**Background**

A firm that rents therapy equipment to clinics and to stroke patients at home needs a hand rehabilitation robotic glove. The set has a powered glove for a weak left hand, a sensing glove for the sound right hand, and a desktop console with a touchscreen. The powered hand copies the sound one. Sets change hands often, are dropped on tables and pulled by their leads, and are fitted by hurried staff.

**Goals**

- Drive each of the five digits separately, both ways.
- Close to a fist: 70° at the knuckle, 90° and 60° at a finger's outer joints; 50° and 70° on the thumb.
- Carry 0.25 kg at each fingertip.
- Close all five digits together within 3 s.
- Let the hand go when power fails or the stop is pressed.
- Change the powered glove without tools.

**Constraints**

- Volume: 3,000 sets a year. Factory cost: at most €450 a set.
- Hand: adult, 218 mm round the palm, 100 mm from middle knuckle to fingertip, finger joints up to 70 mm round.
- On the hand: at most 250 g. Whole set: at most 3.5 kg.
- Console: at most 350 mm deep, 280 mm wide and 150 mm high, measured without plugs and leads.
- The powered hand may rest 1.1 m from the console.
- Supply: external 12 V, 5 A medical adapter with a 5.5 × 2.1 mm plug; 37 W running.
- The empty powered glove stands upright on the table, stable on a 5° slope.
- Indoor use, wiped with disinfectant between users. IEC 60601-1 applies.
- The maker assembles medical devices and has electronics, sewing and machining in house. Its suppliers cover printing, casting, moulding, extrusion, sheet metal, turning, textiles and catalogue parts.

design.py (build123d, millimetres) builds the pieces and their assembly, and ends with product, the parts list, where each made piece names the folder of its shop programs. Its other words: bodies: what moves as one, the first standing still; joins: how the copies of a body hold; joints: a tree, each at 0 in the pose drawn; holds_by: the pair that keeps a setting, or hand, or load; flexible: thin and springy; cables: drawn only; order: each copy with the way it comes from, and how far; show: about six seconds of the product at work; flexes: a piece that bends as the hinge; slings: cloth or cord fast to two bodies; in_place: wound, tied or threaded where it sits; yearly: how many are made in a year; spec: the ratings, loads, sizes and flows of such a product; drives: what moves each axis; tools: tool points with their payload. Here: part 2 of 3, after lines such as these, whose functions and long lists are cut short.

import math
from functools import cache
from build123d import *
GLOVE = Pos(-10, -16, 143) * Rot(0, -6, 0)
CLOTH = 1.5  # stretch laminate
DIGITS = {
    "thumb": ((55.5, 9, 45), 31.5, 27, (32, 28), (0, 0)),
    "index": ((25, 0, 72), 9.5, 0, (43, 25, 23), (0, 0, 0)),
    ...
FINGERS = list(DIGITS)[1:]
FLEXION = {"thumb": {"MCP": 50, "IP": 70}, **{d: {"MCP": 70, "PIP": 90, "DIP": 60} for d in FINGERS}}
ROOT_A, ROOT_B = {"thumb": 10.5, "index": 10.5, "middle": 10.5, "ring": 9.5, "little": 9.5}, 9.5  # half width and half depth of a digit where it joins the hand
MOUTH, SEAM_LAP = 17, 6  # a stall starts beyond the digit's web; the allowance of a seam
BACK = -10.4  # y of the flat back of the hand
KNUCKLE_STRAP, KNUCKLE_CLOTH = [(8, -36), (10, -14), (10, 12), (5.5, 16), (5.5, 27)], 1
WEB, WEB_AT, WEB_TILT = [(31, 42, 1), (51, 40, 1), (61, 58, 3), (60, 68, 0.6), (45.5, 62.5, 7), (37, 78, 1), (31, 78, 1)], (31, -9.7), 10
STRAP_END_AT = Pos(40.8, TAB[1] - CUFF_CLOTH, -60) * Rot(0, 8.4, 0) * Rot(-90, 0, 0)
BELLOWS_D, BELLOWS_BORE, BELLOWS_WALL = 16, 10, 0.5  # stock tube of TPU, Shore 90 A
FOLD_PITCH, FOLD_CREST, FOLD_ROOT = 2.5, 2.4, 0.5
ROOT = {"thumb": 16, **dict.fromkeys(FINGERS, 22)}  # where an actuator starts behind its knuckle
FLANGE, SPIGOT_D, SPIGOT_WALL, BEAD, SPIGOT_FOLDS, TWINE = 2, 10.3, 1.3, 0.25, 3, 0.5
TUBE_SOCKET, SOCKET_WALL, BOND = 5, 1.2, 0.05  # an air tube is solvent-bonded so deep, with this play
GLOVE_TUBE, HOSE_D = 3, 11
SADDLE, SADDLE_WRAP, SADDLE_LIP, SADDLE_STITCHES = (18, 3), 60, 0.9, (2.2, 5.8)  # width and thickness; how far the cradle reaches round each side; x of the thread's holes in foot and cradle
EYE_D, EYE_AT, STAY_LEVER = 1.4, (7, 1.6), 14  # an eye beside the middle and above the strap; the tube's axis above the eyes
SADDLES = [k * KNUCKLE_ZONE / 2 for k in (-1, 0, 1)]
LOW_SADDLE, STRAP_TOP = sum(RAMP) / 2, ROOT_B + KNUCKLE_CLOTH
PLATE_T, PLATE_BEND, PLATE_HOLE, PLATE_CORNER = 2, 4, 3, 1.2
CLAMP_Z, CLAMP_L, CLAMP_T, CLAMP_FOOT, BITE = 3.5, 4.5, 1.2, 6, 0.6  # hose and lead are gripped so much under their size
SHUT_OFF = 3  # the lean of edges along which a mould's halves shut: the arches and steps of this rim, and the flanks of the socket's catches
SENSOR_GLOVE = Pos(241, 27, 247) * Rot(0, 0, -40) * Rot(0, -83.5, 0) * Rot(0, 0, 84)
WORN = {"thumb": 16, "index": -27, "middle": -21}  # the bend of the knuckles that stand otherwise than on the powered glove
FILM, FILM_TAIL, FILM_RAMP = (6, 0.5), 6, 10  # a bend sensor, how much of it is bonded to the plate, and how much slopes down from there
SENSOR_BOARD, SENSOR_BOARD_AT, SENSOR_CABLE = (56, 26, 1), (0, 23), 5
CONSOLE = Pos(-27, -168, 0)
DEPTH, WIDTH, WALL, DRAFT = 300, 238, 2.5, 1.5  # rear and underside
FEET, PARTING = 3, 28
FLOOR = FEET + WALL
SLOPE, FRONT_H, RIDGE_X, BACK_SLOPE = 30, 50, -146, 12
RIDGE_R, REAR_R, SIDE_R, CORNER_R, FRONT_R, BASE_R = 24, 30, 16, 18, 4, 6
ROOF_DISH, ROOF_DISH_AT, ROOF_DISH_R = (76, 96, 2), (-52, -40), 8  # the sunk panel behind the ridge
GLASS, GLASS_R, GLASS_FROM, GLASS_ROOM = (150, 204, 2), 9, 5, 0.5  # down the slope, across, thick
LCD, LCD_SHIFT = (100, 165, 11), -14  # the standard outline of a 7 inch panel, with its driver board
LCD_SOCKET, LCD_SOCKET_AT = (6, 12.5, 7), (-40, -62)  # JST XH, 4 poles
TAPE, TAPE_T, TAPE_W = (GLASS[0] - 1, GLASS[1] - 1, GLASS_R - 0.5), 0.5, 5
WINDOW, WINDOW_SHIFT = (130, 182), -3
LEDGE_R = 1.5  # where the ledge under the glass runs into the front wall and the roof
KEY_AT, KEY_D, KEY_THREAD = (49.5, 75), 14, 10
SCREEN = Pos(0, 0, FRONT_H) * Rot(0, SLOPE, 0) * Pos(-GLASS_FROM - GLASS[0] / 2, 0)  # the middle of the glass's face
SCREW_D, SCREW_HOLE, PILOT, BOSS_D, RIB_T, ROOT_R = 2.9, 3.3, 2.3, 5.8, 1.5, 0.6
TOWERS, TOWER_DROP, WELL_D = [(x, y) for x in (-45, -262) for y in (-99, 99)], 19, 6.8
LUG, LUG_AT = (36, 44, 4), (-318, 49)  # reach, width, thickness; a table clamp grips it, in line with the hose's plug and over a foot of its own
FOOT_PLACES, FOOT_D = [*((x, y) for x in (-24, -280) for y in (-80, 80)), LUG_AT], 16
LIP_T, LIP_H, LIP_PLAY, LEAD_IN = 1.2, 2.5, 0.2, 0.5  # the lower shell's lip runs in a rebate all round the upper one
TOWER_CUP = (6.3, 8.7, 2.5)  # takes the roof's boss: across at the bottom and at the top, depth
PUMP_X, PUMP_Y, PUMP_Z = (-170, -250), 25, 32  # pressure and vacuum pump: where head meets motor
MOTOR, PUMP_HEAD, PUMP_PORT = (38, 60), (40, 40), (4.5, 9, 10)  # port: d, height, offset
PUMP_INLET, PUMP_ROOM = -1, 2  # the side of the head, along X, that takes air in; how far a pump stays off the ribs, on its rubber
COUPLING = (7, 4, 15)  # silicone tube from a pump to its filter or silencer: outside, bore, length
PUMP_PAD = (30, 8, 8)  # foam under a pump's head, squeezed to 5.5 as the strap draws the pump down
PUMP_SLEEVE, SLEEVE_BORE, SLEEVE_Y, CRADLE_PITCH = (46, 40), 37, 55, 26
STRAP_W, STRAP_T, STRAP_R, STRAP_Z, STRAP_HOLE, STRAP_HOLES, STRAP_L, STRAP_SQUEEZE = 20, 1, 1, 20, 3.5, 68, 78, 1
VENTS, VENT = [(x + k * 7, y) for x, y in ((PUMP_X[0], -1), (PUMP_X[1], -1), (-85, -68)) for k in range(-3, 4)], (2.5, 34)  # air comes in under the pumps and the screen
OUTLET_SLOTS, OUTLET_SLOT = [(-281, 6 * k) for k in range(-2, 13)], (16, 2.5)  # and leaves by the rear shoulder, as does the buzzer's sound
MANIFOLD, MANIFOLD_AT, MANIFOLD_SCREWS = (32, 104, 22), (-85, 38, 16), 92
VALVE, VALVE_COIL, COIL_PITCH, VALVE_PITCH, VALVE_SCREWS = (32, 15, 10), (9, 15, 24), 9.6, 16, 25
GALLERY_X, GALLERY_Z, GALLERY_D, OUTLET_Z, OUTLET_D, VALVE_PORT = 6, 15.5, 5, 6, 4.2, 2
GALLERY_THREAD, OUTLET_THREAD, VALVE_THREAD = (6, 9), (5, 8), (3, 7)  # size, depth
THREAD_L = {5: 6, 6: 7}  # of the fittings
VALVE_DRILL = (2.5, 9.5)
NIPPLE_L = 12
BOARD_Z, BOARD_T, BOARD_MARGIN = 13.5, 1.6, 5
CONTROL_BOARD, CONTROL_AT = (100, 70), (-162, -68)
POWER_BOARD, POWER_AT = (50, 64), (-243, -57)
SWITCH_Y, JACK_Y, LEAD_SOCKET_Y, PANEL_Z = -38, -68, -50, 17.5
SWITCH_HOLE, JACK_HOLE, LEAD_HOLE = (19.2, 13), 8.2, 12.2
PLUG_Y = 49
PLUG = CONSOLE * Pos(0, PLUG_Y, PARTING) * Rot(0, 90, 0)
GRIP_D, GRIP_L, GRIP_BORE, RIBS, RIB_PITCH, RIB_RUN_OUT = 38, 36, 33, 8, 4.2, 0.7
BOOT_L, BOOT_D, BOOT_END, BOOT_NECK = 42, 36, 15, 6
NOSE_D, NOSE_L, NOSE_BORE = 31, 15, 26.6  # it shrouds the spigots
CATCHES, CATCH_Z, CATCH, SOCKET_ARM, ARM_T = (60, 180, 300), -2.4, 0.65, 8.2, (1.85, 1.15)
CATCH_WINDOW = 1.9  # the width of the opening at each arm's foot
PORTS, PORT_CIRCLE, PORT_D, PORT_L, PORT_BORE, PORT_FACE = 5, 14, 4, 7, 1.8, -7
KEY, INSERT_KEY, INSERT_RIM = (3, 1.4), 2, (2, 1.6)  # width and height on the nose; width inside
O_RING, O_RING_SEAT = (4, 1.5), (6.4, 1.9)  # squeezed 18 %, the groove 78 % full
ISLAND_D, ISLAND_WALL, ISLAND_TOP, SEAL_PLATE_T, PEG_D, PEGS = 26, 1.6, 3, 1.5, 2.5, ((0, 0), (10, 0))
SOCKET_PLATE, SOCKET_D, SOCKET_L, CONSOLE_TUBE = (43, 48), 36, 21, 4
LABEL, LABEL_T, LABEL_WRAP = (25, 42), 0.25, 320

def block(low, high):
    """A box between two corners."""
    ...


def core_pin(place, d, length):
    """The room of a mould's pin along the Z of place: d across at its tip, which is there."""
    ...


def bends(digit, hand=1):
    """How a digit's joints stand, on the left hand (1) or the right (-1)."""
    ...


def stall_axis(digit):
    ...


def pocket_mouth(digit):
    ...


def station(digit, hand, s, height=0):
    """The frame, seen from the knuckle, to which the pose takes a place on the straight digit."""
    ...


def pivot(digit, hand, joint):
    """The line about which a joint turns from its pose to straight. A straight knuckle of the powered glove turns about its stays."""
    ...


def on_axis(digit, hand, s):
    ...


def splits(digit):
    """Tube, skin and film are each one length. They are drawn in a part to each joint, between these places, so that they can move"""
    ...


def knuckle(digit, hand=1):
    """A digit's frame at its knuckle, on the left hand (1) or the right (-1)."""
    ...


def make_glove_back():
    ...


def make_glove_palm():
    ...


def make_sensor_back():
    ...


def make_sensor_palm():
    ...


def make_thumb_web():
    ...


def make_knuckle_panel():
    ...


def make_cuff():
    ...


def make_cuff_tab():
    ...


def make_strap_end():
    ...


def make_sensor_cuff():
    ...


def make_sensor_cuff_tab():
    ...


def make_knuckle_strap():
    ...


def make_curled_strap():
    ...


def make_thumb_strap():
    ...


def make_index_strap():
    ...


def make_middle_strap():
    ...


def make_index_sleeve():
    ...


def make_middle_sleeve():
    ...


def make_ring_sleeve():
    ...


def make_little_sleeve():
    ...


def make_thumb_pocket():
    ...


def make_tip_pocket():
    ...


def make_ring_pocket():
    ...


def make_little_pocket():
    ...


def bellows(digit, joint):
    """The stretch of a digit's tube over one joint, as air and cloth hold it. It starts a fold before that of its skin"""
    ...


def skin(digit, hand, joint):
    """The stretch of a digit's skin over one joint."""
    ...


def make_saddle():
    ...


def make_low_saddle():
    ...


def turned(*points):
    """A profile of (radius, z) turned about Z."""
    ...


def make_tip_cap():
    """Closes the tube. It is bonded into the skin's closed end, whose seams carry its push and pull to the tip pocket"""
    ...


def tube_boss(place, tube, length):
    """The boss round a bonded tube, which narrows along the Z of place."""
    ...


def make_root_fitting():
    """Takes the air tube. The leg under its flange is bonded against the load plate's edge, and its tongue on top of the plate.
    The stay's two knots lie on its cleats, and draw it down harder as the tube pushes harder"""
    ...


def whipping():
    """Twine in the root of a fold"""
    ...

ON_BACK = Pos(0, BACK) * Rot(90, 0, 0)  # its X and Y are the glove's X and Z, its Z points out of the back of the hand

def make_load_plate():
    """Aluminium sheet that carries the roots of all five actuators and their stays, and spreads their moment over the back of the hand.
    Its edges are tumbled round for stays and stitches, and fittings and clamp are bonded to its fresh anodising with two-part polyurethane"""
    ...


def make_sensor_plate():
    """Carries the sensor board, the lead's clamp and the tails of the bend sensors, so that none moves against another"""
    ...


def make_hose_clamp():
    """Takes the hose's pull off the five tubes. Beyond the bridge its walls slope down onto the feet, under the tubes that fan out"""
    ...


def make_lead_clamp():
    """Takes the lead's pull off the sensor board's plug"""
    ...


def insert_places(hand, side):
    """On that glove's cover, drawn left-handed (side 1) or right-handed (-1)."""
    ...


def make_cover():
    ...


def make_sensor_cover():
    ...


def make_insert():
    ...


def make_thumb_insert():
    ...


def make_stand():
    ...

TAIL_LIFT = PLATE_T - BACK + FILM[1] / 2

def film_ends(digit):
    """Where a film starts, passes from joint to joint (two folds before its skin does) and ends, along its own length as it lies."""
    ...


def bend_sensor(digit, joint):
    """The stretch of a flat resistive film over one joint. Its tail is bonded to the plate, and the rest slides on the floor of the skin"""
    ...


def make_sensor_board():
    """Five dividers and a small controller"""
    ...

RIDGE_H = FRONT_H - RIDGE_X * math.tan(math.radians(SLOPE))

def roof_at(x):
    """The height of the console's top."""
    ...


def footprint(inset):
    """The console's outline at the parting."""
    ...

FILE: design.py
@cache
def hood(inset):
    """The console above the parting; with inset = the wall, the room in it."""
    lean, rear = math.tan(math.radians(DRAFT)), -DEPTH + inset
    front_drop, rear_drop = inset / math.cos(math.radians(SLOPE)), inset / math.cos(math.radians(BACK_SLOPE))
    ridge_x = RIDGE_X - (front_drop - rear_drop) / (math.tan(math.radians(SLOPE)) + math.tan(math.radians(BACK_SLOPE)))
    ridge = (ridge_x, roof_at(ridge_x) - rear_drop)
    shoulder_x = rear + (roof_at(rear) - PARTING) * lean
    shoulder = (shoulder_x, roof_at(shoulder_x) - rear_drop)
    with BuildPart() as part:
        with BuildSketch(Plane.XZ) as side:
            Polygon((rear - 20 * lean, PARTING - 20), (20, PARTING - 20), (20, roof_at(20) - front_drop), ridge, shoulder, align=None)
            fillet(side.vertices().sort_by_distance((*ridge, 0))[0], RIDGE_R - inset)
            fillet(side.vertices().sort_by_distance((*shoulder, 0))[0], REAR_R - inset)
        extrude(amount=WIDTH, both=True)
        with BuildSketch(Plane.YZ):
            half = WIDTH / 2 - inset
            Polygon((-half, PARTING), (half, PARTING), (half - 120 * lean, PARTING + 120), (-half + 120 * lean, PARTING + 120), align=None)
        extrude(amount=DEPTH + 50, both=True, mode=Mode.INTERSECT)
        fillet([e for e in part.edges() if abs(e.center().Y) > WIDTH / 3 and e.center().Z > PARTING + 1 and e.center().X < 19], SIDE_R - inset)
        with BuildSketch(Plane.XY.offset(PARTING)) as front:
            with Locations((-DEPTH, 0)):
                Rectangle(2 * (DEPTH - inset), WIDTH - 2 * inset + 2)
            fillet(front.vertices().group_by(Axis.X)[-1], CORNER_R + 1 - inset)
        extrude(amount=120, taper=DRAFT, mode=Mode.INTERSECT)
        nose = [e for e in part.edges() if e.bounding_box().min.X > -CORNER_R - 1 and e.bounding_box().max.Z > PARTING + 1]
        fillet([e for e in nose if e.geom_type != GeomType.LINE or e.length > WIDTH / 2], FRONT_R - inset)
    return part.part


def post(x, y, z0, z1, top_d, draft=1):
    """A round boss that narrows from z0 to z1."""
    root = top_d / 2 + abs(z1 - z0) * math.tan(math.radians(draft))
    return Solid.make_cone(root, top_d / 2, abs(z1 - z0), Plane((x, y, z0), z_dir=(0, 0, z1 - z0)))


def pin(place, d, length):
    """A round hole's or pin's solid along the Z of place."""
    return Solid.make_cylinder(d / 2, length, Plane(place))


def rib(x, y, length, width, top):
    """A rib that stands on the floor, with its draft."""
    with BuildPart() as part:
        with BuildSketch(Plane.XY.offset(FLOOR - 1)):
            with Locations((x, y)):
                Rectangle(length, width)
        extrude(amount=top - FLOOR + 1, taper=0.5)
    return part.part


def tower_top(x):
    return round(roof_at(x) - TOWER_DROP)


def glass_outline(depth, grow, front=0, rear=0):
    """The glass's outline, depth under its face, grown all round and further at its low or its high edge."""
    with BuildSketch(Plane(SCREEN * Pos((front - rear) / 2, 0, -depth))) as outline:
        RectangleRounded(GLASS[0] + 2 * grow + front + rear, GLASS[1] + 2 * grow, GLASS_R + grow)
    return outline.sketch


REBATE = GLASS[2] + TAPE_T
WINDOW_AT = SCREEN * Pos(WINDOW_SHIFT, 0, -REBATE)


def window():
    """The opening behind the glass; its walls run along the mould's pull."""
    with BuildPart() as part:
        with BuildSketch(Plane(Pos(0, 0, 0.5) * WINDOW_AT)) as outline:
            RectangleRounded(*WINDOW, 4)
        extrude(outline.sketch, amount=6.5, dir=(0, 0, -1))
    return part.part


def outlet_slots():
    """The steel that forms the slots in the rear shoulder, along the mould's pull."""
    with BuildPart() as part:
        with BuildSketch(Plane.XY.offset(roof_at(-DEPTH) - 18)):
            with Locations(*OUTLET_SLOTS):
                SlotOverall(*OUTLET_SLOT)
        extrude(amount=25, taper=0.6)
    return part.part.solids()


def plug_hole():
    return pin(Pos(2, PLUG_Y, PARTING) * Rot(0, -90, 0), SOCKET_D + 0.3, 6)


def roof_dish(wall):
    """The sunk panel in the roof; with the wall's thickness, what it takes from the room under it."""
    length, width, depth = ROOF_DISH
    roof = Pos(RIDGE_X, 0, RIDGE_H) * Rot(0, -BACK_SLOPE, 0) * Pos(*ROOF_DISH_AT, -wall)
    with BuildPart() as part:
        for z in (0.5, -depth):
            grow = 1.5 * z + wall / 3
            with BuildSketch(Plane(roof * Pos(0, 0, z))):
                RectangleRounded(length + 2 * grow, width + 2 * grow, ROOF_DISH_R + grow)
        loft(ruled=True)
    return part.part


@cache
def make_upper_shell():
    with BuildPart() as room:
        add(hood(WALL))
        loft([glass_outline(1, 6, 20), glass_outline(REBATE + WALL - 0.3, 1.5, 20)], ruled=True, mode=Mode.SUBTRACT)  # the ledge under the glass
        fillet(room.edges(Select.NEW), LEDGE_R)
        add([roof_dish(WALL), *(post(x, y, roof_at(x), tower_top(x), BOSS_D) for x, y in TOWERS)], mode=Mode.SUBTRACT)
    with BuildPart() as part:
        add(hood(0))
        add([room.part, roof_dish(0)], mode=Mode.SUBTRACT)
        extrude(footprint(WALL - LIP_T - LIP_PLAY), amount=LIP_H + 0.3, taper=DRAFT, mode=Mode.SUBTRACT)
        loft([glass_outline(REBATE, GLASS_ROOM), glass_outline(-1, GLASS_ROOM + 0.1, rear=2.2)], ruled=True, mode=Mode.SUBTRACT)  # its high wall leans back for the mould
        add(window(), mode=Mode.SUBTRACT)
        add([plug_hole(), *outlet_slots()], mode=Mode.SUBTRACT)
        for x, y in TOWERS:
            depth = TOWER_DROP - 3 - (3 if x > RIDGE_X else 0)  # the front pair stands under the glass's rebate
            add(core_pin(Pos(x, y, tower_top(x) + depth) * Rot(180, 0, 0), PILOT - 0.2, depth), mode=Mode.SUBTRACT)
    return part.part


def tray(inset):
    with BuildPart() as part:
        extrude(footprint(inset), amount=PARTING - FEET - inset, dir=(0, 0, -1), taper=DRAFT)
        fillet(part.edges().group_by(Axis.Z)[0], BASE_R - inset)
    return part.part


def corners(size, at=(0, 0)):
    """Where a board's four screws stand."""
    return [(at[0] + i * (size[0] / 2 - BOARD_MARGIN), at[1] + k * (size[1] / 2 - BOARD_MARGIN)) for i in (-1, 1) for k in (-1, 1)]


BOARD_SCREWS = corners(CONTROL_BOARD, CONTROL_AT) + corners(POWER_BOARD, POWER_AT)
STRAP_SCREWS = [(x + side * STRAP_HOLES / 2, SLEEVE_Y) for x in PUMP_X for side in (-1, 1)]
BLOCK_SCREWS = [(MANIFOLD_AT[0], MANIFOLD_AT[1] + side * MANIFOLD_SCREWS / 2) for side in (-1, 1)]
SOCKET_FLOOR = -NOSE_L - 0.2


def panel_holes():
    """The openings for switch and jack in the rear wall, and for the sensor lead in the front wall."""
    rear = [block((-DEPTH - 30, SWITCH_Y - SWITCH_HOLE[0] / 2, PANEL_Z - SWITCH_HOLE[1] / 2), (-DEPTH + WALL + 1, SWITCH_Y + SWITCH_HOLE[0] / 2, PANEL_Z + SWITCH_HOLE[1] / 2)),
            pin(Pos(-DEPTH - 30, JACK_Y, PANEL_Z) * Rot(0, 90, 0), JACK_HOLE, 31 + WALL)]
    return rear, [pin(Pos(30, LEAD_SOCKET_Y, PANEL_Z) * Rot(0, -90, 0), LEAD_HOLE, 31 + WALL)]


def table_lug():
    """Its root lies in the rear wall. The mould's slide for switch and jack also shapes its top"""
    (reach, width, thick), (x, y), root = LUG, LUG_AT, 4
    with BuildPart() as part:
        with BuildSketch(Plane.XY.offset(FEET + thick)) as outline:
            with Locations((x + root / 2, y)):
                Rectangle(reach + root, width)
            fillet(outline.vertices().group_by(Axis.X)[0], 8)
        extrude(outline.sketch, amount=thick, dir=(0, 0, -1), taper=DRAFT)
    return part.part


def vents():
    with BuildPart() as part:
        with BuildSketch(Plane.XY.offset(FEET)):
            with Locations(*VENTS):
                SlotOverall(VENT[1], VENT[0], rotation=90)
        extrude(amount=WALL)
    return part.part


@cache
def make_lower_shell():
    (cup_floor, cup_mouth, cup), lean = TOWER_CUP, math.tan(math.radians(DRAFT))
    with BuildPart() as part:
        add([tray(0), table_lug()])
        # the lip, with its lead-in
        loft([Pos(0, 0, z) * footprint(WALL - LIP_T + less) for z, less in ((0, 0), (LIP_H - 1, (LIP_H - 1) * lean), (LIP_H, LEAD_IN))], ruled=True)
        add(tray(WALL), mode=Mode.SUBTRACT)
        extrude(footprint(WALL), amount=LIP_H, mode=Mode.SUBTRACT)
        # four hollow towers carry the case screws up to the roof, and their cups centre its bosses
        add([post(x, y, FLOOR - 1, tower_top(x) + cup, WELL_D + 4) for x, y in TOWERS])
        add([Solid.make_cone(cup_floor / 2, cup_mouth / 2, cup, Plane((x, y, tower_top(x)))) for x, y in TOWERS], mode=Mode.SUBTRACT)
        add([post(x, y, FEET - 1, tower_top(x) - WALL, WELL_D) for x, y in TOWERS], mode=Mode.SUBTRACT)
        add([pin(Pos(x, y, tower_top(x) - WALL), SCREW_HOLE, WALL) for x, y in TOWERS], mode=Mode.SUBTRACT)
        # bosses for the boards, the pump straps and the manifold
        seats = [(x, y, z) for places, z in ((BOARD_SCREWS, BOARD_Z), (STRAP_SCREWS, STRAP_Z), (BLOCK_SCREWS, MANIFOLD_AT[2])) for x, y in places]
        add([post(x, y, FLOOR - 1, z, BOSS_D) for x, y, z in seats])
        add([rib(x, y, MANIFOLD[0] - 2, RIB_T, MANIFOLD_AT[2]) for x, y in BLOCK_SCREWS])
        add([core_pin(Pos(x, y, FLOOR - 0.6), PILOT - 0.15, z) for x, y, z in seats], mode=Mode.SUBTRACT)
        # cradles and end stops for the pumps' sleeves
        add([rib(x, SLEEVE_Y + side * CRADLE_PITCH / 2, PUMP_SLEEVE[0] - 2, RIB_T, STRAP_Z) for x in PUMP_X for side in (-1, 1)])
        add([pin(Pos(x, SLEEVE_Y - CRADLE_PITCH, PUMP_Z) * Rot(-90, 0, 0), PUMP_SLEEVE[0], 2 * CRADLE_PITCH) for x in PUMP_X], mode=Mode.SUBTRACT)
        add([rib(x, SLEEVE_Y + side * (PUMP_SLEEVE[1] + RIB_T + 0.4) / 2, STRAP_W, RIB_T, PUMP_Z - MOTOR[0] / 2 - PUMP_ROOM) for x in PUMP_X for side in (-1, 1)])
        # the glove socket's plate slides down between guides; their webs run to the front wall and take the plug's push and pull
        for side in (-1, 1):
            y = PLUG_Y + side * SOCKET_PLATE[1] / 2
            add([rib(SOCKET_FLOOR - WALL / 2 + way * (WALL / 2 + RIB_T / 2 + 0.15), y - side / 2, RIB_T + 0.1, 8, PARTING + 5) for way in (-1, 1)])
            add(rib(SOCKET_FLOOR, y + side * 1.1, -2 * SOCKET_FLOOR, RIB_T + 0.1, PARTING - 0.5) & tray(1))
        floor = max(part.faces().filter_by_position(Axis.Z, FLOOR - 0.01, FLOOR + 0.01), key=lambda face: face.area)
        fillet([edge for root in floor.inner_wires() for edge in root.edges()], ROOT_R)
        add(vents(), mode=Mode.SUBTRACT)
        add([plug_hole(), *sum(panel_holes(), [])], mode=Mode.SUBTRACT)
    return part.part


def make_screen_tape():
    with BuildPart() as part:
        with BuildSketch():
            RectangleRounded(*TAPE)
            RectangleRounded(TAPE[0] - 2 * TAPE_W, TAPE[1] - 2 * TAPE_W, TAPE[2] - TAPE_W, mode=Mode.SUBTRACT)
        extrude(amount=TAPE_T)
    return part.part


def make_pump_sleeve():
    with BuildPart() as part:
        with BuildSketch():
            Circle(PUMP_SLEEVE[0] / 2)
            Circle(SLEEVE_BORE / 2, mode=Mode.SUBTRACT)
        extrude(amount=PUMP_SLEEVE[1])
    return part.part


def make_pump_pad():
    """Carries a pump's head and keeps it from turning, with no hard path to the shell"""
    with BuildPart() as part:
        with BuildSketch():
            RectangleRounded(*PUMP_PAD[:2], 1)
        extrude(amount=PUMP_PAD[2])
    return part.part


def make_pump_coupling():
    with BuildPart() as part:
        with BuildSketch():
            Circle(COUPLING[0] / 2)
            Circle(COUPLING[1] / 2, mode=Mode.SUBTRACT)
        extrude(amount=COUPLING[2])
    return part.part


STRAP_RISE = PUMP_Z - STRAP_Z - STRAP_SQUEEZE  # from its feet to the centre of its bow


def make_pump_strap():
    inner = PUMP_SLEEVE[0] / 2
    with BuildPart() as part:
        with BuildSketch(Plane.XZ) as side:
            with BuildLine():
                Polyline((0, STRAP_RISE + inner), (inner, STRAP_RISE + inner), (inner, 0), (STRAP_L / 2, 0), (STRAP_L / 2, STRAP_T),
                         (inner + STRAP_T, STRAP_T), (inner + STRAP_T, STRAP_RISE + inner + STRAP_T), (0, STRAP_RISE + inner + STRAP_T), close=True)
            make_face()
            for point, radius in (((inner, 0), STRAP_R + STRAP_T), ((inner + STRAP_T, STRAP_T), STRAP_R)):
                fillet(side.vertices().sort_by_distance((*point, 0))[0], radius)
            Rectangle(STRAP_L, 2 * STRAP_RISE, mode=Mode.INTERSECT)
            mirror(about=Plane.YZ)
            with BuildLine():
                for radius in (inner, inner + STRAP_T):
                    CenterArc((0, STRAP_RISE), radius, 0, 180)
                for way in (-1, 1):
                    Line((way * inner, STRAP_RISE), (way * (inner + STRAP_T), STRAP_RISE))
            make_face()
        extrude(amount=STRAP_W / 2, both=True)
        with GridLocations(STRAP_HOLES, 0, 2, 1):
            Cylinder(STRAP_HOLE / 2, 4 * STRAP_T, mode=Mode.SUBTRACT)
    return part.part


STATIONS = [VALVE_PITCH * k for k in range(-2, 3)]  # thumb to little finger


def make_manifold():
    """A pressure and a vacuum gallery under five valves; each outlet runs through, to the glove in front and its sensor behind."""
    width, length, height = MANIFOLD
    with BuildPart() as part:
        Box(*MANIFOLD, align=(Align.CENTER, Align.CENTER, Align.MIN))
        for side in (-1, 1):
            add(pin(Pos(side * GALLERY_X, -length / 2, GALLERY_Z) * Rot(-90, 0, 0), GALLERY_D, length), mode=Mode.SUBTRACT)
            add([pin(Pos(x, side * length / 2, GALLERY_Z) * Rot(side * 90, 0, 0), *GALLERY_THREAD) for x in (-GALLERY_X, GALLERY_X)], mode=Mode.SUBTRACT)
            add([pin(Pos(side * width / 2, y, OUTLET_Z) * Rot(0, -side * 90, 0), *OUTLET_THREAD) for y in STATIONS], mode=Mode.SUBTRACT)
        add([pin(Pos(-width / 2, y, OUTLET_Z) * Rot(0, 90, 0), OUTLET_D, width) for y in STATIONS], mode=Mode.SUBTRACT)
        with Locations(*[(0, y, height) for y in STATIONS]):
            Hole(VALVE_PORT / 2, height - OUTLET_Z)
            with GridLocations(2 * GALLERY_X, 0, 2, 1):
                Hole(VALVE_PORT / 2, height - GALLERY_Z)
            with GridLocations(VALVE_SCREWS, 0, 2, 1):
                Hole(VALVE_DRILL[0] / 2, VALVE_DRILL[1])
                Hole(VALVE_THREAD[0] / 2, VALVE_THREAD[1])
        with GridLocations(0, MANIFOLD_SCREWS, 1, 2):
            Hole(SCREW_HOLE / 2)
    return part.part


def bare_board(size):
    with BuildPart() as part:
        with BuildSketch():
            RectangleRounded(*size, 2)
            with Locations(*corners(size)):
                Circle(1.6, mode=Mode.SUBTRACT)
        extrude(amount=BOARD_T)
    return part.part


def make_control_board():
    return bare_board(CONTROL_BOARD)


def make_power_board():
    return bare_board(POWER_BOARD)


# ---------------------------------------------------------------- hose plug and its socket
PORT_PLACES = [Rot(0, 0, 360 * k / PORTS - 144) * Pos(-PORT_CIRCLE / 2, 0) for k in range(PORTS)]  # little finger to thumb, so that no tube from the manifold crosses another
ISLAND = PORT_FACE - 0.2 - SEAL_PLATE_T  # the top of the socket's island, which enters the nose
PLUG_SEAT, SOCKET_SEAT = PORT_FACE + 2, TUBE_SOCKET - SOCKET_L  # where the tubes end


def insert_key(play=0):
    """The rib on the grip's inner shoulder that the port insert's notch goes over."""
    return block((NOSE_BORE / 2 + 0.6 - play, -INSERT_KEY / 2 - play, WALL), (GRIP_BORE / 2, INSERT_KEY / 2 + play, WALL + INSERT_RIM[1]))


def grip_room():
    """The plug's bore: from the nose, and from the boot's end."""
    return (turned((0, -NOSE_L), (NOSE_BORE / 2 + 0.18, -NOSE_L), (NOSE_BORE / 2, WALL), (0, WALL)),
            turned((0, WALL), (GRIP_BORE / 2 - 0.35, WALL), (GRIP_BORE / 2, GRIP_L), (0, GRIP_L)) - insert_key())


def make_plug_grip():
    nose, grip, groove = NOSE_D / 2, GRIP_D / 2, CATCH + 0.1
    with BuildPart() as part:
        add(turned((0, -NOSE_L), (nose - 0.8, -NOSE_L), (nose, 1.6 - NOSE_L), (nose, CATCH_Z - groove), (nose - groove, CATCH_Z), (nose - groove, CATCH_Z + 0.6),
                   (nose, 0), (grip - 0.5, 0.3), (grip, 0.6), (grip, GRIP_L - 0.5), (grip - 0.5, GRIP_L), (0, GRIP_L)))
        add(block((nose - 1.5, -KEY[0] / 2, 1.6 - NOSE_L), (nose + KEY[1], KEY[0] / 2, 0.5)))
        for side in (-1, 1):  # ribs for finger and thumb on its two sides, which run out into a smooth top and bottom
            with Locations(*[(0, side * RIB_RUN_OUT, GRIP_L / 2 + RIB_PITCH * (k - (RIBS - 1) / 2)) for k in range(RIBS)]):
                Torus(grip + 1.5 + RIB_RUN_OUT, 2, mode=Mode.SUBTRACT)
        add(list(grip_room()), mode=Mode.SUBTRACT)
    return part.part


def make_port_insert():
    """Five spigots outside, five sockets for the hose's tubes inside, and a notch that clocks it in the grip"""
    seat, (rim, rim_t) = NOSE_BORE / 2 - 0.03, INSERT_RIM
    with BuildPart() as part:
        add(turned((0, PORT_FACE), (seat - 0.15, PORT_FACE), (seat, WALL), (seat + rim, WALL), (seat + rim, WALL + rim_t), (seat - 1.6, WALL + rim_t), (seat - 1.8, PLUG_SEAT), (0, PLUG_SEAT)))
        add(insert_key(0.1), mode=Mode.SUBTRACT)
        for place in PORT_PLACES:
            tip = PORT_FACE - PORT_L
            add(place * turned((0, PORT_FACE), (PORT_D / 2, PORT_FACE), (PORT_D / 2 - 0.07, tip + 0.8), (PORT_D / 2 - 0.3, tip), (0, tip)))
            add(tube_boss(place * Pos(0, 0, PLUG_SEAT), GLOVE_TUBE, TUBE_SOCKET))
            add(core_pin(place * Pos(0, 0, PLUG_SEAT), GLOVE_TUBE + BOND, TUBE_SOCKET), mode=Mode.SUBTRACT)
            add(core_pin(place * Pos(0, 0, tip), PORT_BORE - 0.2, PLUG_SEAT - tip), mode=Mode.SUBTRACT)
    return part.part


def make_plug_boot():
    """Its throat grips the hose's jacket, which is bonded in it."""
    neck, end, throat = GRIP_BORE / 2 - 0.05, BOOT_END / 2, (HOSE_D - BITE) / 2
    with BuildPart() as part:
        with BuildSketch(Plane.XZ):
            with BuildLine():
                Spline((BOOT_D / 2 - 0.03, 2), (BOOT_D / 2 - 1.5, 11), (12.3, 21), (8.8, 31), (end, BOOT_L))
                Polyline((end, BOOT_L), (throat, BOOT_L), (throat + 0.1, 31))
                Spline((throat + 0.1, 31), (9.4, 20.5), (13, 10), (neck - 2.2, 0))
                Polyline((neck - 2.2, 0), (neck - 2, -BOOT_NECK), (neck - 0.1, -BOOT_NECK), (neck, 0), (BOOT_D / 2, 0), (BOOT_D / 2 - 0.03, 2))
            make_face()
        revolve(axis=Axis.Z)
    return part.part


WELL_R = NOSE_D / 2 + 0.15
RAMP_Z = CATCH_Z - (WELL_R - NOSE_D / 2) - CATCH  # where a catch's ramp leaves its arm


def arm_face(z):
    """The radius of a catch arm's inner face, with its draft."""
    return WELL_R + (RAMP_Z - z) * math.tan(math.radians(0.6))


def catch_windows():
    """Openings in the socket's plate through which the mould forms the ramps of the three catches; each is as wide as its arm."""
    back, lean = SOCKET_FLOOR - WALL, math.tan(math.radians(SHUT_OFF))
    inner, rise = arm_face(back) - CATCH_WINDOW, CATCH_Z - back
    with BuildPart() as part:
        with BuildSketch(Plane.XZ):
            Polygon((inner, back), (arm_face(back), back), (arm_face(CATCH_Z), CATCH_Z), (inner + rise * lean, CATCH_Z), align=None)
        extrude(amount=SOCKET_ARM, both=True)
        with BuildSketch(Plane.YZ.shift_origin((0, 0, back))):
            Trapezoid(SOCKET_ARM + 2 * WALL * lean, rise, 90 - SHUT_OFF, align=(Align.CENTER, Align.MIN))
        extrude(amount=SOCKET_D, mode=Mode.INTERSECT)
    return [Rot(0, 0, angle) * part.part.solid() for angle in CATCHES]


def catch_arm():
    lip, root = NOSE_D / 2 - CATCH, arm_face(SOCKET_FLOOR)
    with BuildPart() as part:
        with BuildSketch(Plane.XZ):
            Polygon((root, SOCKET_FLOOR), (root + ARM_T[0] + 0.5, SOCKET_FLOOR), (root + ARM_T[0], SOCKET_FLOOR + 0.7), (WELL_R + ARM_T[1], -0.3),
                    (WELL_R, -0.3), (lip, CATCH_Z + 0.5), (lip, CATCH_Z), (WELL_R, RAMP_Z), align=None)
        extrude(amount=SOCKET_ARM, both=True)
        add(well_gap(SOCKET_ARM, SHUT_OFF), mode=Mode.INTERSECT)
    return part.part


def well_gap(width, taper):
    """A slot through the well's wall, toward +X."""
    with BuildPart() as part:
        with BuildSketch(Plane.XY.offset(SOCKET_FLOOR)):
            with Locations((WELL_R, 0)):
                Rectangle(SOCKET_D / 3, width)
        extrude(amount=NOSE_L + 1, taper=taper)
    return part.part


def make_glove_socket():
    """A well with three catches and a keyway, round an island with five sealed ports"""
    back, island, under = SOCKET_FLOOR - WALL, ISLAND_D / 2, ISLAND - ISLAND_TOP
    seat, groove, stop = O_RING_SEAT[0] / 2, ISLAND - O_RING_SEAT[1], PORT_FACE - PORT_L - 0.5
    with BuildPart() as part:
        add(turned((WELL_R, SOCKET_FLOOR), (SOCKET_D / 2 + 0.15, SOCKET_FLOOR), (SOCKET_D / 2, -0.2), (WELL_R + 0.6, -0.2), (WELL_R + 0.14, -1)))
        add([well_gap(KEY[0] + 0.3, -0.6), *(Rot(0, 0, angle) * well_gap(SOCKET_ARM + 3, -0.6) for angle in CATCHES)], mode=Mode.SUBTRACT)
        add([Rot(0, 0, angle) * catch_arm() for angle in CATCHES])
        with BuildSketch(Plane.XY.offset(SOCKET_FLOOR)):
            RectangleRounded(*SOCKET_PLATE, 2)
        extrude(amount=-WALL)
        add(catch_windows(), mode=Mode.SUBTRACT)
        add(turned((0, SOCKET_FLOOR), (island + 0.08, SOCKET_FLOOR), (island, ISLAND), (0, ISLAND)))
        add(turned((0, back), (island - ISLAND_WALL + 0.1, back), (island - ISLAND_WALL, under), (0, under)), mode=Mode.SUBTRACT)
        add([pin(Pos(x, y, ISLAND), PEG_D, SEAL_PLATE_T - 0.3) for x, y in PEGS])
        for place in PORT_PLACES:
            add(tube_boss(place * Pos(0, 0, under) * Rot(180, 0, 0), CONSOLE_TUBE, SOCKET_L + under))
            add(place * turned((0, ISLAND), (seat + 0.02, ISLAND), (seat, groove), (PORT_D / 2 + 0.15, groove), (PORT_D / 2 + 0.1, stop),
                               (PORT_BORE / 2 + 0.3, stop), (PORT_BORE / 2 + 0.3, SOCKET_SEAT), (0, SOCKET_SEAT)), mode=Mode.SUBTRACT)
            add(core_pin(place * Pos(0, 0, SOCKET_SEAT) * Rot(180, 0, 0), CONSOLE_TUBE + BOND, TUBE_SOCKET), mode=Mode.SUBTRACT)
    return part.part


def make_seal_plate():
    """Shuts the five O-rings in, so that the air pushes only on the spigots' ends"""
    with BuildPart() as part:
        with BuildSketch():
            Circle(ISLAND_D / 2)
        extrude(amount=SEAL_PLATE_T)
        with Locations(*[place * Pos(0, 0, SEAL_PLATE_T) for place in PORT_PLACES]):
            CounterSinkHole(PORT_D / 2 + 0.15, PORT_D / 2 + 0.6, counter_sink_angle=90)
        with Locations(*PEGS):
            Hole(PEG_D / 2 + 0.1)
    return part.part


def label(d):
    """A film flag whose end is wrapped round a hose or lead, which runs along Y."""
    inner = d / 2
    with BuildPart() as part:
        with BuildSketch(Plane.XZ):
            with Locations((0, -inner - LABEL_T)):
                Rectangle(LABEL[1], LABEL_T, align=(Align.MAX, Align.MIN))
        extrude(amount=LABEL[0] / 2, both=True)
        revolve(part.faces().sort_by(Axis.X)[-1], Axis((0, 0, 0), (0, -1, 0)), LABEL_WRAP)
    return part.part


def make_hose_label():
    return label(HOSE_D)


def make_lead_label():
    return label(SENSOR_CABLE)


# ---------------------------------------------------------------- bought parts, to their outside sizes
def pan_screw(d, length, head_d, head_h):
    with BuildPart() as part:
        Cylinder(head_d / 2, head_h, align=(Align.CENTER, Align.CENTER, Align.MIN))
        fillet(part.edges().sort_by(Axis.Z)[-1], 1)
        Cylinder(d / 2, length, align=(Align.CENTER, Align.CENTER, Align.MAX))
        with Locations((0, 0, head_h)):
            Box(d, 0.7, 2.4, mode=Mode.SUBTRACT)
            Box(0.7, d, 2.4, mode=Mode.SUBTRACT)
    return part.part


def hexagon(across, z0, z1):
    with BuildPart() as part:
        with BuildSketch(Plane.XY.offset(z0)):
            RegularPolygon(across / 2, 6, major_radius=False)
        extrude(amount=z1 - z0)
    return part.part


def nut(d, across, height):
    with BuildPart() as part:
        add(hexagon(across, 0, height))
        Hole(d / 2)
    return part.part


def screw_in(thread, across, body, bore=0):
    with BuildPart() as part:
        add(pin(Pos(0, 0, -THREAD_L[thread]), thread, THREAD_L[thread]))
        add(hexagon(across, 0, 4))
        add(turned((0, 4), *body, (0, body[-1][1])))
        if bore:
            Hole(bore / 2)
    return part.part


def nipple(thread, across, d):
    return screw_in(thread, across, [(d / 2 - 0.3, 4), (d / 2 - 0.3, NIPPLE_L - 3), (d / 2, NIPPLE_L - 3), (d / 2 - 0.4, NIPPLE_L)], d - 1.4)


def barbed_port():
    stem, length = PUMP_PORT[0] / 2, PUMP_PORT[1]
    return turned((stem - 1, 0), (stem, 0), (stem, length - 3), (stem + 0.25, length - 3), (stem - 0.3, length), (stem - 1, length))


def air_end(d, length):
    """A filter or silencer, with the tip of its barb at the origin."""
    start = PUMP_PORT[1]
    with BuildPart() as part:
        add(Pos(0, 0, start) * Rot(180, 0, 0) * barbed_port())
        add(turned((0, start), (d / 2 - 1, start), (d / 2, start + 1), (d / 2, start + length), (0, start + length)))
    return part.part

def touchscreen():
    with BuildPart() as part:
        with BuildSketch():
            RectangleRounded(*GLASS[:2], GLASS_R)
            with Locations(KEY_AT):
                Circle(KEY_THREAD / 2 + 0.25, mode=Mode.SUBTRACT)
        extrude(amount=-GLASS[2])
        with Locations((LCD_SHIFT, 0, -GLASS[2])):
            Box(*LCD, align=(Align.CENTER, Align.CENTER, Align.MAX))
        with Locations((*LCD_SOCKET_AT, -GLASS[2] - LCD[2])):
            Box(*LCD_SOCKET, align=(Align.CENTER, Align.CENTER, Align.MAX))
    return part.part


def pump():
    """Its motor lies along +Y, its head toward -Y with inlet and outlet on top."""
    with BuildPart() as part:
        with BuildSketch(Plane.XZ):
            RectangleRounded(PUMP_HEAD[0], PUMP_HEAD[0], 7)
        extrude(amount=PUMP_HEAD[1])
        add(pin(Rot(-90, 0, 0), *MOTOR))
        add(pin(Pos(0, MOTOR[1]) * Rot(-90, 0, 0), 13, 3))
        for side in (-1, 1):
            port = Pos(side * PUMP_PORT[2], 8 - PUMP_HEAD[1], PUMP_HEAD[0] / 2)
            add(port * barbed_port())
    return part.part


def valve():
    """Two seats in one body, each with its coil: the one to the pressure gallery is shut at rest, the one to the vacuum gallery open."""
    with BuildPart() as part:
        Box(*VALVE, align=(Align.CENTER, Align.CENTER, Align.MIN))
        with BuildSketch(Plane.XY.offset(VALVE[2])):
            with GridLocations(COIL_PITCH, 0, 2, 1):
                RectangleRounded(*VALVE_COIL[:2], 2)
        extrude(amount=VALVE_COIL[2])
        with GridLocations(VALVE_SCREWS, 0, 2, 1):
            Hole(1.6)
        with GridLocations(GALLERY_X, 0, 3, 1):
            Cylinder(VALVE_PORT / 2, 8, mode=Mode.SUBTRACT)
    return part.part


def rocker():
    with BuildPart() as part:
        add([block((-10.5, -7.5, 0), (10.5, 7.5, 2)), block((-9.5, -6.35, -11), (9.5, 6.35, 0)), block((-3.9, -2.4, -17), (3.9, 2.4, -11))])
        with BuildSketch(Plane.XZ):
            Polygon((-8.3, 2), (8.3, 2), (8.3, 5), (0, 3), (-8.3, 3), align=None)
        extrude(amount=5, both=True)
    return part.part


def o_ring():
    with BuildPart() as part:
        Torus((O_RING[0] + O_RING[1]) / 2, O_RING[1] / 2)
    return part.part


# ---------------------------------------------------------------- places
GLOVES = {1: GLOVE, -1: SENSOR_GLOVE}
BOTH = [(digit, hand) for hand in GLOVES for digit in DIGITS]
KNUCKLES = {(digit, hand): GLOVES[hand] * knuckle(digit, hand) for digit, hand in BOTH}
PIVOTS = {one: [KNUCKLES[one] * pivot(*one, joint) for joint in range(len(FLEXION[one[0]]))] for one in BOTH}
ROOTS, CAPS = ({digit: KNUCKLES[digit, 1] * on_axis(digit, 1, splits(digit)[k]) for digit in DIGITS} for k in (0, -1))
WHIPPINGS = [place * Pos(0, 0, way * (SPIGOT_FOLDS - 0.5) * FOLD_PITCH) for digit in DIGITS for place, way in ((ROOTS[digit], 1), (CAPS[digit], -1))]
TAILS = {digit: KNUCKLES[digit, -1] * Pos(0, -TAIL_LIFT, -ROOT[digit] - FLANGE - FILM_TAIL) for digit in DIGITS}
STRAPS_AT = {one: KNUCKLES[one] * Pos(0, KNUCKLE_CLOTH / 2 - STRAP_TOP) for one in BOTH}
SLEEVES_AT = {(digit, hand): KNUCKLES[digit, hand] * station(digit, hand, MOUTH, stall_axis(digit)) for digit, hand in BOTH}
POCKETS_AT = {(digit, hand): KNUCKLES[digit, hand] * station(digit, hand, pocket_mouth(digit), stall_axis(digit)) for digit, hand in BOTH}
SADDLES_AT = {digit: [KNUCKLES[digit, 1] * station(digit, 1, s, STRAP_TOP) * Pos(0, 0, -SADDLE[1] / 2) for s in (*SADDLES, LOW_SADDLE)] for digit in DIGITS}
WEBS_AT = [glove * Pos(hand * WEB_AT[0], WEB_AT[1]) * Rot(0, 0, 90 + hand * (WEB_TILT - 90)) * Pos(-WEB_AT[0], CLOTH * (hand > 0)) * Rot(90, 0, 0) for hand, glove in GLOVES.items()]
# One die cuts all ten straps; they differ only in how they lie.
STRAP_OF = {(digit, hand): f"{digit.capitalize()} strap" if hand < 0 and digit in WORN else "Curled strap" if bends(digit)[0] else "Knuckle strap" for digit, hand in BOTH}
SLEEVE_OF = {(digit, hand): f"{digit.capitalize()} sleeve" for digit, hand in BOTH if digit in FINGERS}
POCKET_OF = {(digit, hand): "Tip pocket" if digit in ("index", "middle") else f"{digit.capitalize()} pocket" for digit, hand in BOTH}


def each(piece, shape):
    """The copies of a strap, sleeve or pocket on both gloves."""
    return [places[one] * shape for names, places in ((STRAP_OF, STRAPS_AT), (SLEEVE_OF, SLEEVES_AT), (POCKET_OF, POCKETS_AT)) for one, name in names.items() if name == piece]


SENSOR_PCB = SENSOR_GLOVE * ON_BACK * Pos(*SENSOR_BOARD_AT, PLATE_T)
HOSE_CLAMP_AT, LEAD_CLAMP_AT = (glove * Pos(0, BACK - PLATE_T, CLAMP_Z) for glove in GLOVES.values())
LABEL_AT = PLUG * Pos(0, 0, GRIP_L + BOOT_L) * Pos(3.5, -1, 14.5) * Rot(0, 17, 0) * Rot(90, 0, 0)
GLASS_AT = CONSOLE * SCREEN
LCD_PLUG = GLASS_AT * Pos(*LCD_SOCKET_AT, -GLASS[2] - LCD[2] - LCD_SOCKET[2])
BLOCK = CONSOLE * Pos(*MANIFOLD_AT)
VALVES = [BLOCK * Pos(0, y, MANIFOLD[2]) for y in STATIONS]
OUTLETS = {side: [BLOCK * Pos(side * MANIFOLD[0] / 2, y, OUTLET_Z) * Rot(0, side * 90, 0) for y in STATIONS] for side in (1, -1)}  # to the glove, to the sensors
GALLERY_ENDS = {side: [BLOCK * Pos(x, side * MANIFOLD[1] / 2, GALLERY_Z) * Rot(-side * 90, 0, 0) * Rot(0, 0, 90) for x in (-GALLERY_X, GALLERY_X)] for side in (1, -1)}  # pressure, vacuum
PUMPS = [CONSOLE * Pos(x, PUMP_Y, PUMP_Z) for x in PUMP_X]
INLETS, EXHAUSTS = ([place * Pos(side * PUMP_PORT[2], 8 - PUMP_HEAD[1], PUMP_HEAD[0] / 2 + PUMP_PORT[1]) for place in PUMPS] for side in (PUMP_INLET, -PUMP_INLET))
# the pressure pump draws through its filter and blows into its gallery; the vacuum pump draws from its gallery and blows through its silencer
TO_AIR, TO_GALLERY = (INLETS[0], EXHAUSTS[1]), (EXHAUSTS[0], INLETS[1])
CONTROL = CONSOLE * Pos(*CONTROL_AT, BOARD_Z)
POWER = CONSOLE * Pos(*POWER_AT, BOARD_Z)
WALL_IN = (PARTING - PANEL_Z) * math.tan(math.radians(DRAFT))
REAR_PANEL = CONSOLE * Pos(WALL_IN - DEPTH, 0, PANEL_Z) * Rot(0, -90 - DRAFT, 0) * Rot(0, 0, 90)  # its X is the console's Y
LEAD_SOCKET = CONSOLE * Pos(-WALL_IN, LEAD_SOCKET_Y, PANEL_Z) * Rot(0, 90 + DRAFT, 0)
LEAD_LABEL_AT = CONSOLE * Pos(76, LEAD_SOCKET_Y, PANEL_Z - 2) * Rot(45, 0, 0) * Rot(0, 90, 0) * Rot(90, 0, 0)
SWITCH_AT, JACK_AT = REAR_PANEL * Pos(SWITCH_Y, 0), REAR_PANEL * Pos(JACK_Y, 0)


if __name__ == "__main__":
    web, knuckles, coupling, twine = make_thumb_web(), make_knuckle_panel(), make_pump_coupling(), whipping()
    root, cap, oval_insert, thumb_insert = make_root_fitting(), make_tip_cap(), make_insert(), make_thumb_insert()
    high_saddle, low_saddle = make_saddle(), make_low_saddle()
    seal, air_pump, pump_sleeve, pad, strap, finger_valve = o_ring(), pump(), make_pump_sleeve(), make_pump_pad(), make_pump_strap(), valve()
    small_nipple, large_nipple = nipple(OUTLET_THREAD[0], 8, 3.2), nipple(GALLERY_THREAD[0], 9, 4.5)
    short_screw, case_screw, long_screw = (pan_screw(SCREW_D, length, 5.5, 2.4) for length in (9.5, 13, 32))
    valve_screw, foot = pan_screw(VALVE_THREAD[0], 16, 5.6, 2.4), turned((0, 0), (FOOT_D / 2, 0), (FOOT_D / 2 - 1.3, -FEET), (0, -FEET))
    assembly = Compound(children=[
        GLOVE * make_glove_back(),  # Glove back-1
        GLOVE * make_glove_palm(),  # Glove palm-1
        *[place * web for place in WEBS_AT],  # Thumb web
        GLOVE * Pos(0, CLOTH - ROOT_B) * Rot(90, 0, 0) * knuckles,  # Knuckle panel-1
        GLOVE * make_cuff(),  # Cuff-1
        GLOVE * make_cuff_tab(),  # Cuff tab-1
        GLOVE * STRAP_END_AT * make_strap_end(),  # Strap end-1
        *each("Knuckle strap", make_knuckle_strap()),  # Knuckle strap
        *each("Curled strap", make_curled_strap()),  # Curled strap
        *each("Thumb strap", make_thumb_strap()),  # Thumb strap
        *each("Index strap", make_index_strap()),  # Index strap
        *each("Middle strap", make_middle_strap()),  # Middle strap
        *each("Index sleeve", make_index_sleeve()),  # Index sleeve
        *each("Middle sleeve", make_middle_sleeve()),  # Middle sleeve
        *each("Ring sleeve", make_ring_sleeve()),  # Ring sleeve
        *each("Little sleeve", make_little_sleeve()),  # Little sleeve
        *each("Thumb pocket", make_thumb_pocket()),  # Thumb pocket
        *each("Tip pocket", make_tip_pocket()),  # Tip pocket
        *each("Ring pocket", make_ring_pocket()),  # Ring pocket
        *each("Little pocket", make_little_pocket()),  # Little pocket
        KNUCKLES["thumb", 1] * skin("thumb", 1, 0),  # Thumb skin-1
        KNUCKLES["thumb", 1] * skin("thumb", 1, 1),  # Thumb tip skin-1
        KNUCKLES["index", 1] * skin("index", 1, 0),  # Index skin-1
        KNUCKLES["index", 1] * skin("index", 1, 1),  # Index joint skin-1
        KNUCKLES["index", 1] * skin("index", 1, 2),  # Index tip skin-1
        KNUCKLES["middle", 1] * skin("middle", 1, 0),  # Middle skin-1
        KNUCKLES["middle", 1] * skin("middle", 1, 1),  # Middle joint skin-1
        KNUCKLES["middle", 1] * skin("middle", 1, 2),  # Middle tip skin-1
        KNUCKLES["ring", 1] * skin("ring", 1, 0),  # Ring skin-1
        KNUCKLES["ring", 1] * skin("ring", 1, 1),  # Ring joint skin-1
        KNUCKLES["ring", 1] * skin("ring", 1, 2),  # Ring tip skin-1
        KNUCKLES["little", 1] * skin("little", 1, 0),  # Little skin-1
        KNUCKLES["little", 1] * skin("little", 1, 1),  # Little joint skin-1
        KNUCKLES["little", 1] * skin("little", 1, 2),  # Little tip skin-1
        KNUCKLES["thumb", -1] * skin("thumb", -1, 0),  # Thumb strip-1
        KNUCKLES["thumb", -1] * skin("thumb", -1, 1),  # Thumb tip strip-1
        KNUCKLES["index", -1] * skin("index", -1, 0),  # Index strip-1
        KNUCKLES["index", -1] * skin("index", -1, 1),  # Index joint strip-1
        KNUCKLES["index", -1] * skin("index", -1, 2),  # Index tip strip-1
        KNUCKLES["middle", -1] * skin("middle", -1, 0),  # Middle strip-1
        KNUCKLES["middle", -1] * skin("middle", -1, 1),  # Middle joint strip-1
        KNUCKLES["middle", -1] * skin("middle", -1, 2),  # Middle tip strip-1
        KNUCKLES["ring", -1] * skin("ring", -1, 0),  # Ring strip-1
        KNUCKLES["ring", -1] * skin("ring", -1, 1),  # Ring joint strip-1
        KNUCKLES["ring", -1] * skin("ring", -1, 2),  # Ring tip strip-1
        KNUCKLES["little", -1] * skin("little", -1, 0),  # Little strip-1
        KNUCKLES["little", -1] * skin("little", -1, 1),  # Little joint strip-1
        KNUCKLES["little", -1] * skin("little", -1, 2),  # Little tip strip-1
        KNUCKLES["thumb", 1] * bellows("thumb", 0),  # Thumb bellows-1
        KNUCKLES["thumb", 1] * bellows("thumb", 1),  # Thumb tip bellows-1
        KNUCKLES["index", 1] * bellows("index", 0),  # Index bellows-1
        KNUCKLES["index", 1] * bellows("index", 1),  # Index joint bellows-1
        KNUCKLES["index", 1] * bellows("index", 2),  # Index tip bellows-1
        KNUCKLES["middle", 1] * bellows("middle", 0),  # Middle bellows-1
        KNUCKLES["middle", 1] * bellows("middle", 1),  # Middle joint bellows-1
        KNUCKLES["middle", 1] * bellows("middle", 2),  # Middle tip bellows-1
        KNUCKLES["ring", 1] * bellows("ring", 0),  # Ring bellows-1
        KNUCKLES["ring", 1] * bellows("ring", 1),  # Ring joint bellows-1
        KNUCKLES["ring", 1] * bellows("ring", 2),  # Ring tip bellows-1
        KNUCKLES["little", 1] * bellows("little", 0),  # Little bellows-1
        KNUCKLES["little", 1] * bellows("little", 1),  # Little joint bellows-1
        KNUCKLES["little", 1] * bellows("little", 2),  # Little tip bellows-1
        *[place * high_saddle for row in SADDLES_AT.values() for place in row[:-1]],  # Saddle
        *[row[-1] * low_saddle for row in SADDLES_AT.values()],  # Low saddle
        *[place * root for place in ROOTS.values()],  # Root fitting
        *[place * cap for place in CAPS.values()],  # Tip cap
        *[place * twine for place in WHIPPINGS],  # Whipping
        GLOVE * ON_BACK * make_load_plate(),  # Load plate-1
        HOSE_CLAMP_AT * make_hose_clamp(),  # Hose clamp-1
        GLOVE * make_cover(),  # Cover-1
        *[glove * place * oval_insert for side, glove in GLOVES.items() for place in insert_places(side, side)[:4]],  # Insert
        *[glove * insert_places(side, side)[4] * thumb_insert for side, glove in GLOVES.items()],  # Thumb insert
        Pos(0, 0, 0) * make_stand(),  # Stand-1
        SENSOR_GLOVE * make_sensor_back(),  # Sensor back-1
        SENSOR_GLOVE * make_sensor_palm(),  # Sensor palm-1
        SENSOR_GLOVE * Pos(0, -ROOT_B) * Rot(0, 0, 180) * Rot(90, 0, 0) * knuckles,  # Knuckle panel-2
        SENSOR_GLOVE * make_sensor_cuff(),  # Sensor cuff-1
        SENSOR_GLOVE * make_sensor_cuff_tab(),  # Sensor cuff tab-1
        SENSOR_GLOVE * make_sensor_cover(),  # Sensor cover-1
        SENSOR_GLOVE * ON_BACK * make_sensor_plate(),  # Sensor plate-1
        KNUCKLES["thumb", -1] * bend_sensor("thumb", 0),  # Thumb bend sensor-1
        KNUCKLES["thumb", -1] * bend_sensor("thumb", 1),  # Thumb tip bend sensor-1
        KNUCKLES["index", -1] * bend_sensor("index", 0),  # Index bend sensor-1
        KNUCKLES["index", -1] * bend_sensor("index", 1),  # Index joint bend sensor-1
        KNUCKLES["index", -1] * bend_sensor("index", 2),  # Index tip bend sensor-1
        KNUCKLES["middle", -1] * bend_sensor("middle", 0),  # Middle bend sensor-1
        KNUCKLES["middle", -1] * bend_sensor("middle", 1),  # Middle joint bend sensor-1
        KNUCKLES["middle", -1] * bend_sensor("middle", 2),  # Middle tip bend sensor-1
        KNUCKLES["ring", -1] * bend_sensor("ring", 0),  # Ring bend sensor-1
        KNUCKLES["ring", -1] * bend_sensor("ring", 1),  # Ring joint bend sensor-1
        KNUCKLES["little", -1] * bend_sensor("little", 0),  # Little bend sensor-1
        KNUCKLES["little", -1] * bend_sensor("little", 1),  # Little joint bend sensor-1
        SENSOR_PCB * make_sensor_board(),  # Sensor board-1
        LEAD_CLAMP_AT * make_lead_clamp(),  # Lead clamp-1
        PLUG * make_plug_grip(),  # Plug grip-1
        PLUG * make_port_insert(),  # Port insert-1
        PLUG * Pos(0, 0, GRIP_L) * make_plug_boot(),  # Plug boot-1
        LABEL_AT * make_hose_label(),  # Hose label-1
        LEAD_LABEL_AT * make_lead_label(),  # Lead label-1
        CONSOLE * make_lower_shell(),  # Lower shell-1
        CONSOLE * make_upper_shell(),  # Upper shell-1
        PLUG * make_glove_socket(),  # Glove socket-1
        *[PLUG * place * Pos(0, 0, ISLAND - O_RING[1] / 2) * seal for place in PORT_PLACES],  # O-ring
        PLUG * Pos(0, 0, ISLAND) * make_seal_plate(),  # Seal plate-1
        GLASS_AT * Pos(0, 0, -REBATE) * make_screen_tape(),  # Screen tape-1
        GLASS_AT * touchscreen(),  # Touchscreen-1
        GLASS_AT * Pos(*KEY_AT) * turned((0, -20), (4, -20), (4, -12), (KEY_THREAD / 2, -12), (KEY_THREAD / 2, 0), (KEY_D / 2, 0), (KEY_D / 2 - 0.4, 1.2), (0, 1.6)),  # Stop key-1
        GLASS_AT * Pos(*KEY_AT, -GLASS[2] - 2) * turned((5.25, 0), (10, 0), (10, 2), (5.25, 2)),  # Key washer-1
        GLASS_AT * Pos(*KEY_AT, -GLASS[2] - 5) * nut(KEY_THREAD, 13, 3),  # Key nut-1
        *[place * air_pump for place in PUMPS],  # Pump
        *[CONSOLE * Pos(x, SLEEVE_Y - PUMP_SLEEVE[1] / 2, PUMP_Z) * Rot(-90, 0, 0) * pump_sleeve for x in PUMP_X],  # Pump sleeve
        *[CONSOLE * Pos(x, PUMP_Y - PUMP_PAD[1] / 2, FLOOR) * pad for x in PUMP_X],  # Pump pad
        *[CONSOLE * Pos(x, SLEEVE_Y, STRAP_Z) * strap for x in PUMP_X],  # Pump strap
        *[port * Pos(0, 0, -COUPLING[2] / 2) * coupling for port in TO_AIR],  # Pump coupling
        TO_AIR[0] * air_end(14, 16),  # Filter-1
        TO_AIR[1] * air_end(10, 18),  # Silencer-1
        BLOCK * make_manifold(),  # Manifold-1
        *[place * finger_valve for place in VALVES],  # Finger valve
        *[place * Pos(side * VALVE_SCREWS / 2, 0, VALVE[2]) * valve_screw for place in VALVES for side in (-1, 1)],  # Valve screw
        *[place * small_nipple for place in OUTLETS[1] + OUTLETS[-1]],  # Outlet nipple
        *[place * large_nipple for place in GALLERY_ENDS[-1]],  # Pump nipple
        GALLERY_ENDS[1][0] * screw_in(GALLERY_THREAD[0], 8, [(4, 4), (4, 17), (2.5, 19)], 2),  # Relief valve-1
        GALLERY_ENDS[1][1] * screw_in(GALLERY_THREAD[0], 10, [(6.5, 4), (6.5, 19), (3, 19), (3, 21)], 2),  # Vent valve-1
        CONTROL * make_control_board(),  # Control board-1
        POWER * make_power_board(),  # Power board-1
        *[CONSOLE * Pos(x, y, BOARD_Z + BOARD_T) * short_screw for x, y in BOARD_SCREWS],  # Board screw
        *[CONSOLE * Pos(x, y, STRAP_Z + STRAP_T) * short_screw for x, y in STRAP_SCREWS],  # Strap screw
        *[CONSOLE * Pos(x, y, MANIFOLD_AT[2] + MANIFOLD[2]) * long_screw for x, y in BLOCK_SCREWS],  # Manifold screw
        *[CONSOLE * Pos(x, y, tower_top(x) - WALL) * Rot(180, 0, 0) * case_screw for x, y in TOWERS],  # Case screw
        SWITCH_AT * rocker(),  # Power switch-1
        JACK_AT * turned((0, -13), (3.25, -13), (3.25, -8), (4, -8), (4, 0), (5, 0), (5, 2), (2.8, 2), (2.8, -7), (1, -7), (1, 0), (0, 0)),  # Supply jack-1
        JACK_AT * Pos(0, 0, -WALL - 4) * nut(8, 13, 4),  # Jack nut-1
        LEAD_SOCKET * turned((0, -13), (4, -13), (4, -8), (6, -8), (6, 0), (9.5, 0), (9.5, 3), (8.5, 4), (4.55, 4), (4.55, -1), (5.05, -1), (5.05, -3), (4.55, -3), (4.55, -6), (0, -6)),  # Lead socket-1
        LEAD_SOCKET * Pos(0, 0, -WALL - 3) * nut(12, 15, 3),  # Socket nut-1
        LEAD_SOCKET * turned((0, -6), (4.5, -6), (4.5, -2.9), (5, -1.6), (4.5, -1.1), (4.5, 4), (6.5, 4), (6.5, 7), (7.5, 8), (7.5, 25), (6.5, 26), (6.5, 28), (7, 28), (6.5, 39), (4, 40), (2.5, 40), (2.5, 24), (0, 24)),  # Lead plug-1
        *[CONSOLE * Pos(x, y, FEET) * foot for x, y in FOOT_PLACES],  # Foot
    ])


# ---------------------------------------------------------------- the product
def copies(piece, count, first=1):
    return [f"{piece}-{k}" for k in range(first, first + count)]


def point(place, x=0, y=0, z=0):
    return [round(v, 2) for v in (place * Pos(x, y, z)).position]


def way(place, x=0, y=0, z=1):
    return [round(v, 4) for v in ((place * Pos(x, y, z)).position - place.position).normalized()]


def made(material, finish, *names, **more):
    return {name: {"folder": name.lower().replace(" ", "_"), "material": material, "finish": finish, **more} for name in names}


def bought(name, finish, material, grams, **more):
    return {"bought": name, "finish": finish, "material": material, "grams": grams, **more}


def thread(male, d, pitch, z0, z1):
    return [{"male": male, "d": d, "pitch": pitch, "from": [0, 0, z0], "to": [0, 0, z1]}]


def numbered(pieces):
    """The copy that each digit has of its piece."""
    return {one: f"{piece}-{list(pieces.values())[:k + 1].count(piece)}" for k, (one, piece) in enumerate(pieces.items())}


def lengths_of(digit, kind):
    """The parts in which one tube, skin or film is drawn, from the knuckle outward."""
    return [f"{digit.capitalize()} {part}{kind}-1" for part in (("", "tip ") if digit == "thumb" else ("", "joint ", "tip "))]


STRAPS, SLEEVES, POCKETS = numbered(STRAP_OF), numbered(SLEEVE_OF), numbered(POCKET_OF)
CLOTHS = {one: [row[one] for row in (STRAPS, SLEEVES, POCKETS) if one in row] for one in BOTH}  # the piece that bends with each joint
SKINS = {(d, hand): lengths_of(d, "skin" if hand > 0 else "strip") for d, hand in BOTH}
BELLOWS = {d: lengths_of(d, "bellows") for d in DIGITS}
FILMS = {d: lengths_of(d, "bend sensor")[:len(film_ends(d)) - 1] for d in DIGITS}
GUIDES = {d: [*copies("Saddle", len(SADDLES), len(SADDLES) * k + 1), f"Low saddle-{k + 1}"] for k, d in enumerate(DIGITS)}
ENDS = {d: [f"Root fitting-{k}", f"Tip cap-{k}"] for k, d in enumerate(DIGITS, 1)}
TWINES = {d: copies("Whipping", 2, 2 * k + 1) for k, d in enumerate(DIGITS)}
PREFIX = {1: "", -1: "sensor "}
LINKS = {(d, hand): ["base", *(f"{PREFIX[hand]}{d} {link}" for link in (("proximal", "distal") if d == "thumb" else ("proximal", "middle", "distal")))] for d, hand in BOTH}
AXES = [(d, hand, k, f"{PREFIX[hand]}{d} {joint}", travel) for d, hand in BOTH for k, (joint, travel) in enumerate(FLEXION[d].items())]

# Saddles and seams tie tube, skin and stays together from end to end, so the stays' pull cancels the push that would make a free tube bow.
# Five digits and the hose take 0.27 l of free air: in 2.5 s the pump brings them from vacuum to 125 kPa, which closes them; three take STROKE_S.
WORKING_KPA, RELIEF_KPA, STROKE_S = 150, 190, 1.5
PUSH_AREA = math.pi * ((BELLOWS_D + BELLOWS_BORE) / 4) ** 2
RATED, PEAK = (round(PUSH_AREA * kpa * STAY_LEVER / 1e6, 2) for kpa in (WORKING_KPA, RELIEF_KPA))


def pose(**closed):
    """Joint values of both gloves for digits that are closed by a share of their range."""
    return {name: round(closed[d] * travel - bends(d, hand)[k]) for d, hand, k, name, travel in AXES if d in closed}
